**Product:** a wheeled book cart

**Who needs it, and why**
- Staff in libraries, schools and offices move books between the returns desk, workroom and stacks, and shelve straight from the cart.

**Carrying**
- A4 books (297 mm tall, 210 mm deep) stand upright on every shelf, with at least 1.9 m of row in total.
- 35 kg, evenly spread, on each shelf: sag no more than 3 mm, and no lasting bend at 1.5 times the load.
- A 0.1 g jolt toward the side they are taken from must not slide even slippery books off.
- Some returns are damp, so air must reach the ends of a row.

**Moving and parking**
- Pushed or pulled from either end, and moved sideways into a bay.
- Crosses carpet and 3 mm door strips.
- Parked by foot, wherever the user stands.
- Parked and full, it takes a 220 N push along its length at a handle without damage.

**Size and handling**
- At most 1,050 mm long and 550 mm deep with the wheels in any position, and 1,300 mm high.
- At most 24 kg empty.
- Hand room at least 90 mm high; grip no more than 40 mm across in any direction.

**Safety and surroundings**
- Indoors, wiped with ordinary cleaners, children nearby.
- No cut edge facing the hand at grips or shelf fronts. No body hole of 8 to 25 mm, where a finger can stick.

**Supply**
- 10,000 a year.
- The customer fits the wheels without tools.
- The maker is a sheet and tube shop that welds and powder coats. Its press brake cannot clear a returned flange deeper than 50 mm, and it MIG welds only sheet of 1.0 mm or more.

## Design

**1. Loads to design for**

35 kg is 343 N. I size each shelf for 380 N, and a handle for 250 N instead of 220 N. Three full shelves and a 23.0 kg cart weigh 3 × 380 + 225 = 1,365 N, or 341 N a wheel. On an uneven floor two diagonal wheels may carry it all, 683 N each.

**2. One row deep, three shelves high**

A wheel that trails 32 mm and has a 62.5 mm radius sweeps 94.5 mm from its swivel axis. The floor limits apply over these sweeps, not just over the body.

- *Double-sided:* two 210 mm rows need a body at least 420 mm deep. With castors under the corner legs it measures 395 + 189 = 584 mm over the wheels, past the 550 limit.
- *Two long shelves:* each needs 950 mm of row, which makes 1,164 mm over the wheels, past 1,050.
- *Four shelves:* at the smallest pitch for A4, 330 mm, the top deck is at 1,180 mm. A handle with hand room then reaches 1,295 mm, with no height left for an end stop.

So there are three single-sided shelves, 731 mm between the legs. The body is 781 × 330 mm, or 945 × 494 mm over swung-out wheels. The end feet make it 546 mm deep. Shelf pitch is 348 mm, which leaves 315 mm for a book under the lip above.

**3. Decks that hold the books by their slope**

A flat deck relies on friction. A deck that falls backward at angle a holds a frictionless book up to g × tan a, so 0.1 g needs 5.7°. I take 7°, good for 0.12 g. A 15° slope would drop the rear edge 62 mm instead of 29, and the lowest shelf would have to start 33 mm higher. A backstop square to the deck rises 129 mm above it, so it meets a 180 mm paperback above its middle.

**4. A shelf that is also the frame's beam**

Each shelf is one mild steel sheet, 1.2 mm thick. A 240 mm strip of deck, taken as hinged at both edges, sees 65 MPa under 380 N. In 0.8 mm sheet that becomes 146 MPa, and the deck sags 3.4 times as much.

The front edge folds into a 30 mm lip with a 12 mm return. At the back, a flange runs from the top of the backstop to a 50 mm rear lip, the deepest returned flange that the brake can clear. Both lips butt on the legs and are welded there, so they resist racking along the cart without a diagonal brace. Bolted shelves would need tools or more fitting, and their joints can work loose.

**5. End frames with the handle built in**

Each end is one inverted U of 25 × 25 × 1.2 mm square tube. Across its corners it measures 33 mm; a 30 mm tube with the same corners would measure just over 40. Separate legs and handle would put two welds in the grip.

With 250 N on one handle, each of its legs takes 125 N at 276 mm above the top shelf's front edge: 34.6 Nm over 820 mm³, or 42 MPa. Local stress at the lips' welds is higher.

A 0.8 mm panel between the legs stops the rows and resists racking across the cart. Making it 1.0 mm would allow MIG, but would add 0.9 kg to two lightly loaded pieces. I accept short TIG tacks instead. Using 1.5 mm for all sheet would bring the cart to 29 kg. The panel has 75 vents of 6 mm. Its top edge is folded twice, so a hand in the 108 mm opening meets a fold.

An end foot of 8 mm plate lies on each leg's outer face, passes over the wheel and comes down outside its sweep, to 10 mm above the floor. If a full cart leans over, two feet carry it, each with 683 N at 103 mm from the leg: 70 Nm over 833 mm³, or 84 MPa. If one foot catches during a 250 N push, its post sees 173 MPa. In 6 mm plate that would be 308 MPa, past yield.

**6. Castors that push in**

Two fixed wheels would track straighter, but could not move sideways. All four castors swivel, and each has a pedal, so one is near wherever the user stands. Wheels are 125 mm: at a 3 mm strip, a 125 mm wheel needs a push of 0.32 times its load, and a 75 mm wheel 0.43.

A threaded stem needs a spanner. I use an 11.1 × 35 mm grip-ring stem in a headed steel socket at the end of each leg. The castor's head seats on the socket's flange, directly under the tube, so the stem carries bending and no weight. At 683 N that is 683 × 32 = 21.9 Nm, or 163 MPa.

**7. Making 10,000 a year**

- **Hoops, 20,000:** mandrel draw bending. Both bends have a 90 mm radius, with 125 mm straight between them for the clamp.
- **Panels, 20,000, and shelves, 30,000:** pierced and notched from coil in a press, then folded on the brake. Each piece keeps one thickness and one 1.0 mm inside bend radius, with relieved corners. The panel's bottom edge is deburred and brushed to a 0.3 mm radius before folding.
- **Sockets, 40,000:** cold headed and pierced. The through bore also vents the leg.
- **End feet, 40,000:** cut by laser from 8 mm plate, with the edges rounded to 1 mm.
- **Bought:** 40,000 swivel castors, 125 × 32 mm, with side brakes, rated 100 kg, and with stems of at least 600 MPa yield strength.
- **Finish:** black polyester powder, about 70 microns, after welding.

**8. Order of assembly**

1. Lay a hoop in a fixture, set a socket in each leg and weld round its flange.
2. Set the panel between the legs and tack its side flanges. Lay an end foot on each leg's outer face and MIG weld round it. Both ends are alike; one is turned round.
3. Stand one end in the main jig. Two 5.5 mm pins a shelf pass through the panel into the shelf's end tabs, and set height and slope.
4. Bring up the second end, check the diagonals and MIG weld the lips to the legs. Withdraw the pins and make 30 spot welds through the tabs.
5. Dress the welds, wash, fit vented plugs in the socket bores, coat and cure.
6. Pack the castors loose. The customer pushes each in until its ring snaps out.

**9. Check against the brief**

| Target | Verdict |
|---|---|
| A4 upright; 1.9 m of row | Met: 315 mm clear, 240 mm deep, 2.19 m |
| Sag up to 3 mm | To be tested; estimated at 1.7 mm under 380 N |
| No lasting bend at 1.5 times load | To be tested; 98 MPa in the deck strip |
| Books stay at 0.1 g | Met: 0.12 g without friction |
| Air at row ends | Met: 75 vents an end |
| Either end; sideways | Met: two handles, four swivels |
| Carpet, 3 mm strips | To be tested |
| Parking by foot | Four pedals; holding, and reach past the end feet, to be tested |
| 220 N push, full and parked | To be tested; estimated at 190 MPa at the lips' welds under 250 N, against 235 MPa yield |
| 1,050 × 550 × 1,300 mm | Met: 945 × 546 × 1,175 mm |
| 24 kg | To be weighed: 23.4 kg at nominal thickness, but sheet and tube little more than 3% over it would pass the limit, so their order must cap it; hoops 3.9, shelves 10.8, panels 3.4, end feet 1.7, sockets 0.2, castors 3.0, and about 0.4 of coating on 3.9 m² |
| Hand room; grip | Grip met: 33 mm. Hand room open: 108 mm high, but a full top row of A4 stands against the handle and leaves no room for fingers behind it. The top shelf needs stops set in from both ends, which aren't in the model yet; 0.29 m of spare row allows for them |
| Edges and holes | Met at grips and shelf fronts; sheet holes are 6 mm, and the castors' stems fill the sockets' 11.3 mm bores |
| Cleaners | To be tested on coated samples |
| Wheels without tools | To be tested: pushed in by hand, at an estimated 100 N |

Weak spots that stay open or need watching:

- The lips' welds are the most stressed place in a hard push. Each bead must run down the face and on over the top and return to the leg's corner.
- The notch between a shelf's deck and backstop tabs needs watching in the proof load, 570 N a shelf on first samples.
- If one blocked wheel at the leading end takes the whole 250 N, the push also adds 250 × 1,162 / (2 × 756) = 192 N to its load, which makes 533 N. The stem then sees 250 × 146 + 533 × 32 = 54 Nm, about 400 MPa, so the castor order specifies a stem with a yield strength of at least 600 MPa.
- The cart is tall and narrow. On its wheels alone, empty and with them trailing inward, about 20 N sideways at the handle would tip it, and a child can pull harder. The depth limit leaves only 56 mm for a wider stance, and the end feet take 52 of it. The cart leans 4° before they land, which brings its weight to 221 mm from them, so tipping takes about 225 × 221 / 1,168 = 43 N. A child may still exceed that, so the cart needs a wider stance than 550 mm allows. The buyer must be asked for it, and no answer is in yet. Release also waits on tests against a child's pull and over carpet and strips. A wheel swings past each foot at 7 mm and can pinch a finger; that gap needs a guard, which isn't drawn yet, and watching in the same tests.
- The panel's bottom fold has a plain edge, 12 mm inside the legs' outer faces, to leave room for the spot welder. Whoever lifts the cart by its end can take that edge in the hand, so it is deburred and rounded to 0.3 mm before coating.
- Brakes lock the wheels but leave the swivels free, so a parked cart can shuffle a little.

design.py (build123d, millimetres) builds the pieces and their assembly, and ends with product, the parts list, where each made piece names the folder of its shop programs. Its other words: bodies: what moves as one, the first standing still; joins: how the copies of a body hold; joints: a tree, each at 0 in the pose drawn; holds_by: the pair that keeps a setting, or hand, or load; flexible: thin and springy; rolls: how it runs on the floor; order: each copy with the way it comes from, and how far; show: about six seconds of the product at work; along: threaded on before the wire is fixed; carries: the load of its use; yearly: how many are made in a year; spec: the ratings, loads, sizes and flows of such a product.

FILE: design.py
"""Single-sided book cart: a welded steel body with three sloped shelves, on four braked swivel castors."""
from math import cos, radians, sin

from build123d import *


WIDTH, DEPTH, HEIGHT = 781, 330, 1175

# Hoop
TUBE = 25
TUBE_WALL = 1.2
TUBE_R = 2.4  # corners of the section
HOOP_R = 90  # centre line of both bends
LEG_X, LEG_Y = (WIDTH - TUBE) / 2, (DEPTH - TUBE) / 2
SPAN, OPENING = WIDTH - 2 * TUBE, DEPTH - 2 * TUBE  # between the legs

# Sheet
SHELF_T, PANEL_T = 1.2, 0.8
BEND_R = 1.0  # inside every fold
NOTCH, NOTCH_R = 3, 0.8  # flanges and tabs stop short of the corners

# End panel
PANEL_W, PANEL_H = OPENING, 890  # the welding fixture springs the legs onto its flanges
PANEL_Z = 152  # lower edge
PANEL_FOLD = 10  # sides and bottom, outward
PANEL_EDGE_R = 0.3  # on the bottom fold's free edge, where a hand can lift the cart
RAIL_W, RAIL_RETURN = 17, 7  # the top edge is folded twice
VENT_D, VENT_COLUMNS, VENT_ROWS = 6, 5, 15  # too small for a finger
COLUMN_PITCH, ROW_PITCH = 40, 50  # the vents miss the decks, backstops and tabs

# Shelf; folds are measured over their outsides
SHELF_L = 737  # over its end tabs, from panel to panel
SHELVES, SHELF_PITCH = 3, 348
LIP_LAND = 8  # both lips butt on the legs' inner faces, and overlap them this far
SHELF_D = OPENING + 2 * LIP_LAND  # over both lips
SHELF_Y, SHELF_Z = (SHELF_T - SHELF_D) / 2, 190  # front edge of the lowest
SLOPE = 7
DECK, LIP, BACKSTOP = 241, 30, 130
LIP_RETURN = 12  # on both lips, parallel to the deck
# The top flange runs back from the backstop to the rear lip
TOP_FLANGE = (SHELF_D - SHELF_T - (BACKSTOP - SHELF_T) * sin(radians(SLOPE))) / cos(radians(SLOPE)) - DECK + 2 * SHELF_T
REAR_LIP = 50  # hangs from the top flange and braces the rear legs against racking
TAB = 17  # end tabs under the deck and behind the backstop, for spot welds to the panels
TAB_FRONT, TAB_TOP, TAB_GAP = 14, 110, 4  # they end clear of the front leg and the backstop's folds
TAB_DROP = SHELF_Z - PANEL_Z - NOTCH  # the deck's tabs are cut level here, above the panel's lower edge
# Jig holes: at each end two 5.5 pins pass through the panel into the tabs, and set the shelf's height and slope
PIN_D, PIN_Y, PIN_DROP = 6, 100, 16

# Castor socket
FLANGE_D, FLANGE_T = 40, 3
SPIGOT_D, SPIGOT_L = 21.5, 3  # centres it in the leg, clear of the tube's inner seam
BARREL_D, SOCKET_L = 17, 30.5
CONE_L, SOCKET_R = 4, 0.5  # the cone leads the spigot in
BORE_D, MOUTH_D = 11.3, 13  # for the stem; the chamfers at both ends squeeze its ring

# End foot: a plate on each leg's outer face that passes over the wheel and comes down outside its sweep
FOOT_T, FOOT_R, FOOT_EDGE_R = 8, 5, 1
FOOT_X = (WIDTH + FOOT_T) / 2  # mid-plate
FOOT_Y, FOOT_Z = 273, 10  # outer edge, from the cart's middle; and the gap to the floor, for carpet and door strips
ARM_Z, ARM_W, POST_W = 158, 25, 20  # the arm clears the sockets' welds
LAP_H = 45  # on the leg

# Castor stem: standard 7/16 x 1-3/8 inch grip-ring stem, pushed in by hand
STEM_D, STEM_L = 11.1, 35
GRIP_D, GRIP_WIRE, GRIP_ARC = 12, 1, 325  # the split ring, sprung open in the socket's upper chamfer
GROOVE_D, GROOVE_W, GROOVE_Z = 9.2, 1.2, 30.2  # deep enough to take the squeezed ring

# Castor, a bought unit: its head seats at z = 0 and its wheel trails toward +x
CASTOR_H, TRAIL = 146, 32
SWIVEL = 60  # the way that the wheels trail, from +x; all four alike
PLAY = 0.2  # between the parts that move
CUP_D, CUP_H = 55, 8
KING_D, LOWER_CUP_D, LOWER_CUP_H = 14, 40, 5
FORK_W, FORK_T, FORK_TAPER = 54, 2.5, 3
SKIRT = 12  # at the fork's front
EYE_R = 12  # the legs' ends, round the axle
SEAT_Y = 24  # the faces under the pedal and the axle nut
AXLE_D, AXLE_AF, NUT_H = 8, 13, 5.5  # M8 bolt and nut
WHEEL_D, WHEEL_W, CROWN = 125, 32, 2
HUB_R, HUB_L = 13, 39
RING_R, RIM_R, STEP = 34, 47, 3  # the wheel's side steps down twice from the rim
PEDAL_T, TREAD_L, TREAD_W = 2.5, 20, 17
TREADS = [(36, 22), (-19, -16)]  # the pedal's "on" and "off" treads, from the axle
PEDAL_THROW = 45
SHOE_L, SHOE_W, SHOE_T, SHOE_ANGLE = 60, 20, 1.5, 62
SHOE_GAP = 0.5  # to the wheel's side when released
RIB_L, RIB_W, RIB_Z = 20, 11, 26
RIB_HOLE_D = 4  # just above the rib

AXLE_Z = WHEEL_D / 2 - CASTOR_H
CROWN_Z = -CUP_H - PLAY
LEG_Z = CASTOR_H + FLANGE_T
HOOP_H = HEIGHT - LEG_Z - TUBE / 2  # to the handle's centre line
PANEL_MID = PANEL_Z + PANEL_H / 2
SHELF_ZS = [SHELF_Z + i * SHELF_PITCH for i in range(SHELVES)]
PANEL_PINS = [(y, z - PIN_DROP - PANEL_MID) for y in (-PIN_Y, PIN_Y) for z in SHELF_ZS]
SHELF_PINS = [Vector(y - SHELF_Y, -PIN_DROP).rotate(Axis.Z, SLOPE) for y in (-PIN_Y, PIN_Y)]


def make_hoop():
    """Two legs and the handle in one tube. Origin: midway between the legs' ends."""
    with BuildPart() as hoop:
        with BuildLine(Plane.YZ) as path:
            FilletPolyline((-LEG_Y, 0), (-LEG_Y, HOOP_H), (LEG_Y, HOOP_H), (LEG_Y, 0), radius=HOOP_R)
        with BuildSketch(), Locations((0, -LEG_Y)):
            RectangleRounded(TUBE, TUBE, TUBE_R)
            RectangleRounded(TUBE - 2 * TUBE_WALL, TUBE - 2 * TUBE_WALL, TUBE_R - TUBE_WALL, mode=Mode.SUBTRACT)
        sweep(path=path.line)
    return hoop.part


def make_shelf():
    """Lip, deck, backstop, rear lip and end tabs in one sheet, deck level. Origin: the deck's front edge, in mid-sheet."""
    rear, top = DECK - SHELF_T, BACKSTOP - SHELF_T
    down = Vector(0, -1).rotate(Axis.Z, SLOPE)  # both lips hang plumb in the cart
    brow, hook = Vector(rear + TOP_FLANGE - SHELF_T, top), Vector(LIP_RETURN - SHELF_T / 2, 0)
    foot, heel = down * (LIP - SHELF_T), brow + down * (REAR_LIP - SHELF_T)
    end, tab = (SHELF_L - SHELF_T) / 2, TAB - SHELF_T / 2
    deck = Plane(origin=(0, TAB_FRONT, 0), x_dir=(1, 0, 0), z_dir=(0, 1, 0))
    backstop = Plane(origin=(0, rear, TAB_GAP), x_dir=(1, 0, 0), z_dir=(0, 0, 1))
    with BuildPart() as shelf:
        with BuildSketch(Plane.YZ):
            with BuildLine():
                FilletPolyline(foot + hook, foot, (0, 0), (rear, 0), (rear, top), brow, heel, heel - hook,
                               radius=BEND_R + SHELF_T / 2)
            trace(line_width=SHELF_T)
        extrude(amount=SPAN / 2, both=True)
        for plane, length in (deck, rear - TAB_FRONT - TAB_GAP), (backstop, TAB_TOP - TAB_GAP):  # end tabs
            with BuildSketch(plane):
                with BuildLine():
                    FilletPolyline((-end, tab), (-end, 0), (end, 0), (end, tab), radius=BEND_R + SHELF_T / 2)
                trace(line_width=SHELF_T)
            extrude(amount=length)
            fillet(shelf.edges(Select.NEW).filter_by(Axis(plane.origin, plane.y_dir)), NOTCH_R)
        split(bisect_by=Plane.XY.rotated((SLOPE, 0, 0)).offset(-TAB_DROP))
        with BuildSketch(Plane.YZ), Locations(*SHELF_PINS):
            Circle(PIN_D / 2)
        extrude(amount=SHELF_L / 2, both=True, mode=Mode.SUBTRACT)
    return shelf.part


def make_end_panel():
    """A perforated pan with its rail at +y. Origin: the middle of the face toward the books; the folds rise to +z."""
    side, end, mid = (PANEL_W - PANEL_T) / 2, (PANEL_H - PANEL_T) / 2, PANEL_T / 2
    with BuildPart() as panel:
        with BuildSketch(Plane.XZ):  # face and side flanges
            with BuildLine():
                FilletPolyline((-side, PANEL_FOLD), (-side, mid), (side, mid), (side, PANEL_FOLD), radius=BEND_R + mid)
            trace(line_width=PANEL_T)
        extrude(amount=PANEL_H / 2 - NOTCH, both=True)
        with BuildSketch(Plane.YZ):  # bottom fold, open for the spot welder, and top rail
            with BuildLine():
                FilletPolyline((-end, PANEL_FOLD), (-end, mid), (end, mid), (end, RAIL_W - mid),
                               (PANEL_H / 2 - RAIL_RETURN, RAIL_W - mid), radius=BEND_R + mid)
            trace(line_width=PANEL_T)
        extrude(amount=PANEL_W / 2 - NOTCH, both=True)
        upright = panel.edges().filter_by(Axis.Z).filter_by_position(Axis.Z, 0, PANEL_T)
        fillet(upright.sort_by(lambda edge: edge.center().length)[:4], NOTCH_R)
        free = panel.edges().filter_by(Axis.X).filter_by_position(Axis.Z, PANEL_FOLD - mid, PANEL_FOLD + mid)
        fillet(free.group_by(SortBy.LENGTH)[-1], PANEL_EDGE_R)
        with BuildSketch():
            with GridLocations(COLUMN_PITCH, ROW_PITCH, VENT_COLUMNS, VENT_ROWS):
                Circle(VENT_D / 2)
            with Locations(*PANEL_PINS):
                Circle(PIN_D / 2)
        extrude(amount=PANEL_T, mode=Mode.SUBTRACT)
    return panel.part


def make_socket():
    """A flanged plug for the leg, bored for the stem. Origin: the face that the castor seats on."""
    flange, spigot, barrel, shoulder = FLANGE_D / 2, SPIGOT_D / 2, BARREL_D / 2, FLANGE_T + SPIGOT_L
    with BuildPart() as socket:
        with BuildSketch(Plane.XZ) as section:
            Polygon((0, 0), (flange, 0), (flange, FLANGE_T), (spigot, FLANGE_T), (spigot, shoulder),
                    (barrel, shoulder + CONE_L), (barrel, SOCKET_L), (0, SOCKET_L), align=None)
            fillet(section.vertices().group_by(Axis.X)[-1], SOCKET_R)
        revolve(axis=Axis.Z)
        fillet(socket.edges().sort_by(Axis.Z)[-1], SOCKET_R)
        with Locations(-Plane.XY, Plane.XY.offset(SOCKET_L)):
            CounterSinkHole(BORE_D / 2, MOUTH_D / 2, counter_sink_angle=90)
    return socket.part


def make_end_foot():
    """Lap, arm and post in one flat plate. Origin: in mid-plate, on the floor at the middle of the cart's depth."""
    inner, outer, post = OPENING / 2, DEPTH / 2, FOOT_Y - POST_W  # the leg's two sides, and the post's inner edge
    with BuildPart() as foot:
        with BuildSketch(Plane.YZ.offset(-FOOT_T / 2)) as outline:
            Polygon((inner, ARM_Z), (post, ARM_Z), (post, FOOT_Z), (FOOT_Y, FOOT_Z), (FOOT_Y, ARM_Z + ARM_W),
                    (outer, ARM_Z + ARM_W), (outer, ARM_Z + LAP_H), (inner, ARM_Z + LAP_H), align=None)
            fillet(outline.vertices(), FOOT_R)
        extrude(amount=FOOT_T)
        fillet(foot.edges().filter_by(Axis.X, reverse=True), FOOT_EDGE_R)
    return foot.part


def make_castor_head():
    """Stem, upper race cup, king pin and lower cup."""
    under = CROWN_Z - FORK_T - PLAY
    with BuildPart() as head:
        with BuildSketch():
            Circle(CUP_D / 2)
        extrude(amount=-CUP_H)
        fillet(head.edges().sort_by(Axis.Z)[-1], 5)
        with BuildSketch():
            Circle(KING_D / 2)
        extrude(amount=under)
        with BuildSketch(Plane.XY.offset(under)):
            Circle(LOWER_CUP_D / 2)
        extrude(amount=-LOWER_CUP_H, taper=20)
        with BuildSketch():
            Circle(STEM_D / 2)
        extrude(amount=STEM_L)
        fillet(head.edges().filter_by(GeomType.CIRCLE).group_by(Axis.Z)[-2].sort_by(SortBy.RADIUS)[0], 0.8)
        chamfer(head.edges().sort_by(Axis.Z)[-1], 1)
        with BuildSketch(Plane.XY.offset(GROOVE_Z)):
            Circle(STEM_D / 2)
            Circle(GROOVE_D / 2, mode=Mode.SUBTRACT)
        extrude(amount=GROOVE_W / 2, both=True, mode=Mode.SUBTRACT)
    return head.part


def make_castor_grip_ring():
    """Split ring of spring wire, as it lies in the stem's groove. Origin: as the head's."""
    with BuildPart() as ring:
        with BuildSketch(Plane.XZ), Locations(((GRIP_D - GRIP_WIRE) / 2, GROOVE_Z)):
            Circle(GRIP_WIRE / 2)
        revolve(axis=Axis.Z, revolution_arc=GRIP_ARC)
    return ring.part


def make_castor_fork():
    """Pressed fork, brake released."""
    # The shoe, washers, axle bolt and nut are one solid with it
    back = TRAIL + EYE_R
    axle = Plane(origin=(TRAIL, 0, AXLE_Z), x_dir=(1, 0, 0), z_dir=(0, -1, 0))
    with BuildPart() as fork:
        with BuildSketch(Plane.XY.offset(CROWN_Z)):
            SlotCenterPoint((back, 0), (0, 0), FORK_W)
        extrude(amount=AXLE_Z - EYE_R - CROWN_Z - 1, taper=FORK_TAPER)
        fillet(fork.edges().group_by(Axis.Z)[-1], FORK_T + 1)
        offset(amount=-FORK_T, openings=fork.faces().sort_by(Axis.Z)[0])
        with BuildSketch(Plane.XZ):  # skirt and legs, from the side
            with BuildLine():
                Polyline((back, AXLE_Z), (back, 0), (-FORK_W / 2, 0), (-FORK_W / 2, CROWN_Z - SKIRT))
                eye = CenterArc((TRAIL, AXLE_Z), EYE_R, 0, -172)
                TangentArc(eye @ 1, (-FORK_W / 2, CROWN_Z - SKIRT), tangent=eye % 1)
            make_face()
        extrude(amount=FORK_W, both=True, mode=Mode.INTERSECT)
        Hole(KING_D / 2 + PLAY, depth=SKIRT + CUP_H)
        shoe = axle.offset(HUB_L / 2 + PLAY) * Rot(Z=SHOE_ANGLE)
        with BuildSketch(shoe), Locations((SHOE_L / 2, 0)):  # brake shoe
            RectangleRounded(SHOE_L, SHOE_W, 4)
        extrude(amount=SHOE_T)
        with BuildSketch(shoe), Locations((SHOE_L - SHOE_W / 4, 0)):  # the shoe's pad
            RectangleRounded(SHOE_W / 2, SHOE_W, 4)
        extrude(amount=(WHEEL_W - HUB_L) / 2 + SHOE_GAP)
        with BuildSketch(axle.offset(SEAT_Y - 1.5)), Locations((0, RIB_Z)):  # embossed key of the brake
            SlotOverall(RIB_L, RIB_W, rotation=90)
        extrude(amount=4, taper=20)
        with BuildSketch(axle.offset(SEAT_Y - FORK_T)), Locations((0, RIB_Z + (RIB_L + RIB_HOLE_D) / 2 + 1)):
            Circle(RIB_HOLE_D / 2)
        extrude(amount=2 * FORK_T, mode=Mode.SUBTRACT)
        with BuildSketch(axle.offset(HUB_L / 2 + PLAY), axle.offset(-SEAT_Y)):  # thrust washers and seats
            Circle(EYE_R - 2)
        extrude(amount=SEAT_Y - HUB_L / 2 - PLAY)
        with BuildSketch(axle):
            Circle(AXLE_D / 2)
        extrude(amount=SEAT_Y + NUT_H + 2, both=True)
        with BuildSketch(axle.offset(SEAT_Y + PEDAL_T + 2 * PLAY), axle.offset(-SEAT_Y - NUT_H)):
            RegularPolygon(AXLE_AF / 2, 6, major_radius=False)
        extrude(amount=NUT_H)
    return fork.part


def make_castor_wheel():
    """Origin: on the axle, which runs along y."""
    r, w, bore = WHEEL_D / 2, WHEEL_W / 2, (AXLE_D + PLAY) / 2
    with BuildPart() as wheel:
        with BuildSketch():
            with BuildLine():
                half = Polyline((bore, 0), (bore, HUB_L / 2), (HUB_R, HUB_L / 2), (HUB_R + STEP, w - 2 * STEP),
                                (RING_R - STEP, w - 2 * STEP), (RING_R, w - STEP), (RIM_R - STEP, w - STEP),
                                (RIM_R, w), (r - CROWN, w))
                TangentArc((r, 0), half @ 1, tangent=(0, 1))
                mirror(about=Plane.XZ)
            tread = make_face()
            fillet(tread.vertices().group_by(Axis.X)[-2], 6)
        revolve(axis=Axis.Y)
    return wheel.part


def make_castor_pedal():
    """Rocker with two treads, released. Origin: on the axle, which runs along y."""
    # The ramp that drives the shoe and the lugs that end the throw are left off this bought unit
    plate = Plane.XZ.offset(SEAT_Y + PLAY)
    with BuildPart() as pedal:
        with BuildSketch(plate):
            Circle(EYE_R + 1)
            with Locations(*TREADS):
                Rectangle(TREAD_L, PEDAL_T)
            make_hull()
            Circle(AXLE_D / 2 + PLAY / 2, mode=Mode.SUBTRACT)
        extrude(amount=PEDAL_T)
        with BuildSketch(plate), Locations(*TREADS):
            Rectangle(TREAD_L, PEDAL_T)
        extrude(amount=TREAD_W)
        fillet(pedal.edges().filter_by(Axis.Z).group_by(Axis.Y)[0], 4)
    return pedal.part


ENDS = [Rot(Z=180), Rot(Z=0)]  # left and right are alike
FEET = [Pos(x, y, CASTOR_H) for x in (-LEG_X, LEG_X) for y in (-LEG_Y, LEG_Y)]
END_FEET = [Pos(x, 0, 0) * Rot(Z=turn) for x in (-FOOT_X, FOOT_X) for turn in (180, 0)]  # front and rear are alike
FORKS = [foot * Rot(Z=SWIVEL) for foot in FEET]
AXLES = [fork * Pos(TRAIL, 0, AXLE_Z) for fork in FORKS]

if __name__ == "__main__":
    hoop, panel, shelf, socket = make_hoop(), make_end_panel(), make_shelf(), make_socket()
    end_foot = make_end_foot()
    head, ring = make_castor_head(), make_castor_grip_ring()
    fork, wheel, pedal = make_castor_fork(), make_castor_wheel(), make_castor_pedal()
    assembly = Compound(children=[
        *[end * Pos(LEG_X, 0, LEG_Z) * hoop for end in ENDS],  # Hoop
        *[end * Pos(SHELF_L / 2, 0, PANEL_MID) * Plane.YZ.location * panel for end in ENDS],  # End panel
        *[Pos(0, SHELF_Y, z) * Rot(X=-SLOPE) * shelf for z in SHELF_ZS],  # Shelf
        *[place * socket for place in FEET],  # Castor socket
        *[place * end_foot for place in END_FEET],  # End foot
        *[place * head for place in FEET],  # Castor head
        *[place * ring for place in FEET],  # Castor grip ring
        *[place * fork for place in FORKS],  # Castor fork
        *[place * wheel for place in AXLES],  # Castor wheel
        *[place * pedal for place in AXLES],  # Castor brake pedal
    ])

CASTOR = "swivel castor 125 x 32, grip-ring stem 11.1 x 35 of at least 600 MPa yield, side brake, 100 kg"
CASTORS, TIERS = range(1, len(FEET) + 1), range(1, SHELVES + 1)
AXLE_WAY = list(Vector(0, 1, 0).rotate(Axis.Z, SWIVEL))
BOOKS, PUSH = 380, 250  # newtons: on each shelf, and on a handle with the brakes on

product = {
    "name": "Book cart with three sloped shelves",
    "yearly": 10000,
    "pieces": {
        "Hoop": {"folder": "hoop", "material": "mild steel S235", "finish": "black paint"},
        "End panel": {"folder": "end_panel", "material": "mild steel S235", "finish": "black paint"},
        "Shelf": {"folder": "shelf", "material": "mild steel S235", "finish": "black paint"},
        "Castor socket": {"folder": "socket", "material": "cold-heading steel C10C", "finish": "black paint"},
        "End foot": {"folder": "end_foot", "material": "mild steel S235", "finish": "black paint"},
        "Castor head": {"bought": CASTOR, "material": "zinc steel", "finish": "zinc steel", "grams": 110},
        "Castor grip ring": {"bought": CASTOR, "material": "spring steel", "finish": "zinc steel", "grams": 0.2,
                             "flexible": True},
        "Castor fork": {"bought": CASTOR, "material": "zinc steel", "finish": "zinc steel", "grams": 230},
        "Castor wheel": {"bought": CASTOR, "material": "rubber", "finish": "black rubber", "grams": 360},
        "Castor brake pedal": {"bought": CASTOR, "material": "zinc steel", "finish": "zinc steel", "grams": 40},
    },
    "bodies": {
        "frame": ["Hoop-1", "Hoop-2"],
        **{f"fork {i}": [f"Castor fork-{i}"] for i in CASTORS},
        **{f"wheel {i}": [f"Castor wheel-{i}"] for i in CASTORS},
        **{f"pedal {i}": [f"Castor brake pedal-{i}"] for i in CASTORS},
    },
    # Spot welds to the panels: three on the deep front part of each deck tab, and two on each backstop tab, below the
    # rear lip. TIG: six 15 mm tacks on the outer edge of each of the panels' side flanges. MIG: round the sockets;
    # round the end feet where they lie on the legs; and at the ends of both lips, down the face and on over top and
    # return to the leg's corner. The beads are not drawn
    "joins": [
        *[[f"Castor socket-{i}", f"Hoop-{(i + 1) // 2}", "weld"] for i in CASTORS],
        *[[f"End panel-{e}", f"Hoop-{e}", "weld"] for e in (1, 2)],
        *[[f"End foot-{i}", f"Hoop-{(i + 1) // 2}", "weld"] for i in CASTORS],
        *[[f"Shelf-{i}", f"{piece}-{e}", "weld"] for i in TIERS for e in (1, 2) for piece in ("End panel", "Hoop")],
        *[[f"Castor grip ring-{i}", f"Castor socket-{i}", "snap"] for i in CASTORS],
    ],
    "joints": [joint for i, foot, axle in zip(CASTORS, FEET, AXLES) for joint in (
        {"name": f"swivel {i}", "type": "hinge", "on": "frame", "moves": f"fork {i}",
         "at": list(foot.position), "axis": [0, 0, 1]},
        {"name": f"wheel {i}", "type": "hinge", "on": f"fork {i}", "moves": f"wheel {i}",
         "at": list(axle.position), "axis": AXLE_WAY},
        {"name": f"brake {i}", "type": "hinge", "on": f"fork {i}", "moves": f"pedal {i}",
         "at": list(axle.position), "axis": AXLE_WAY, "range": [0, PEDAL_THROW],
         "holds_by": [f"Castor brake pedal-{i}", f"Castor fork-{i}"]})],
    "rolls": {"along": list(Vector(-1, 0, 0).rotate(Axis.Z, SWIVEL)),
              "wheels": [[f"wheel {i}", f"Castor wheel-{i}"] for i in CASTORS]},
    "order": [
        *[{"group": f"end {e}", "steps": [
            {"put": [f"Hoop-{e}"]},
            {"put": [f"Castor socket-{2 * e - 1}", f"Castor socket-{2 * e}"], "from": [0, 0, -1], "travel": 40},
            {"put": [f"End panel-{e}"], "from": [way, 0, 0], "travel": 40},
            {"put": [f"End foot-{2 * e - 1}", f"End foot-{2 * e}"], "from": [way, 0, 0], "travel": 40}]}
          for e, way in ((1, -1), (2, 1))],
        {"put": ["@end 1"]},
        # The jig's pins hold the shelves until they are welded
        {"put": [f"Shelf-{i}" for i in TIERS], "from": [1, 0, 0], "travel": 60},
        {"put": ["@end 2"], "from": [1, 0, 0], "travel": 60},
        # After coating, each castor is pushed in by hand until its ring snaps out in the socket's upper chamfer
        *[{"put": [f"Castor {part}-{i}" for part in ("head", "grip ring", "fork", "wheel", "brake pedal")],
           "from": [0, 0, -1], "travel": 40} for i in CASTORS],
    ],
    "show": [
        {"move": {f"swivel {i}": 360 for i in CASTORS}, "seconds": 2},
        {"move": {"roll": 400}, "seconds": 2.5},
        {"move": {f"brake {i}": PEDAL_THROW for i in CASTORS}, "seconds": 1.5},
    ],

    "carries": [{"on": [f"Shelf-{i}"], "newtons": BOOKS} for i in TIERS],
    "spec": {"size": [None, None, HEIGHT],
             "grams": 23000,
             "loads": [{"on": "Hoop-1", "newtons": PUSH, "way": [1, 0, 0], "at": [-LEG_X, 0, HEIGHT - TUBE / 2]}]},
}
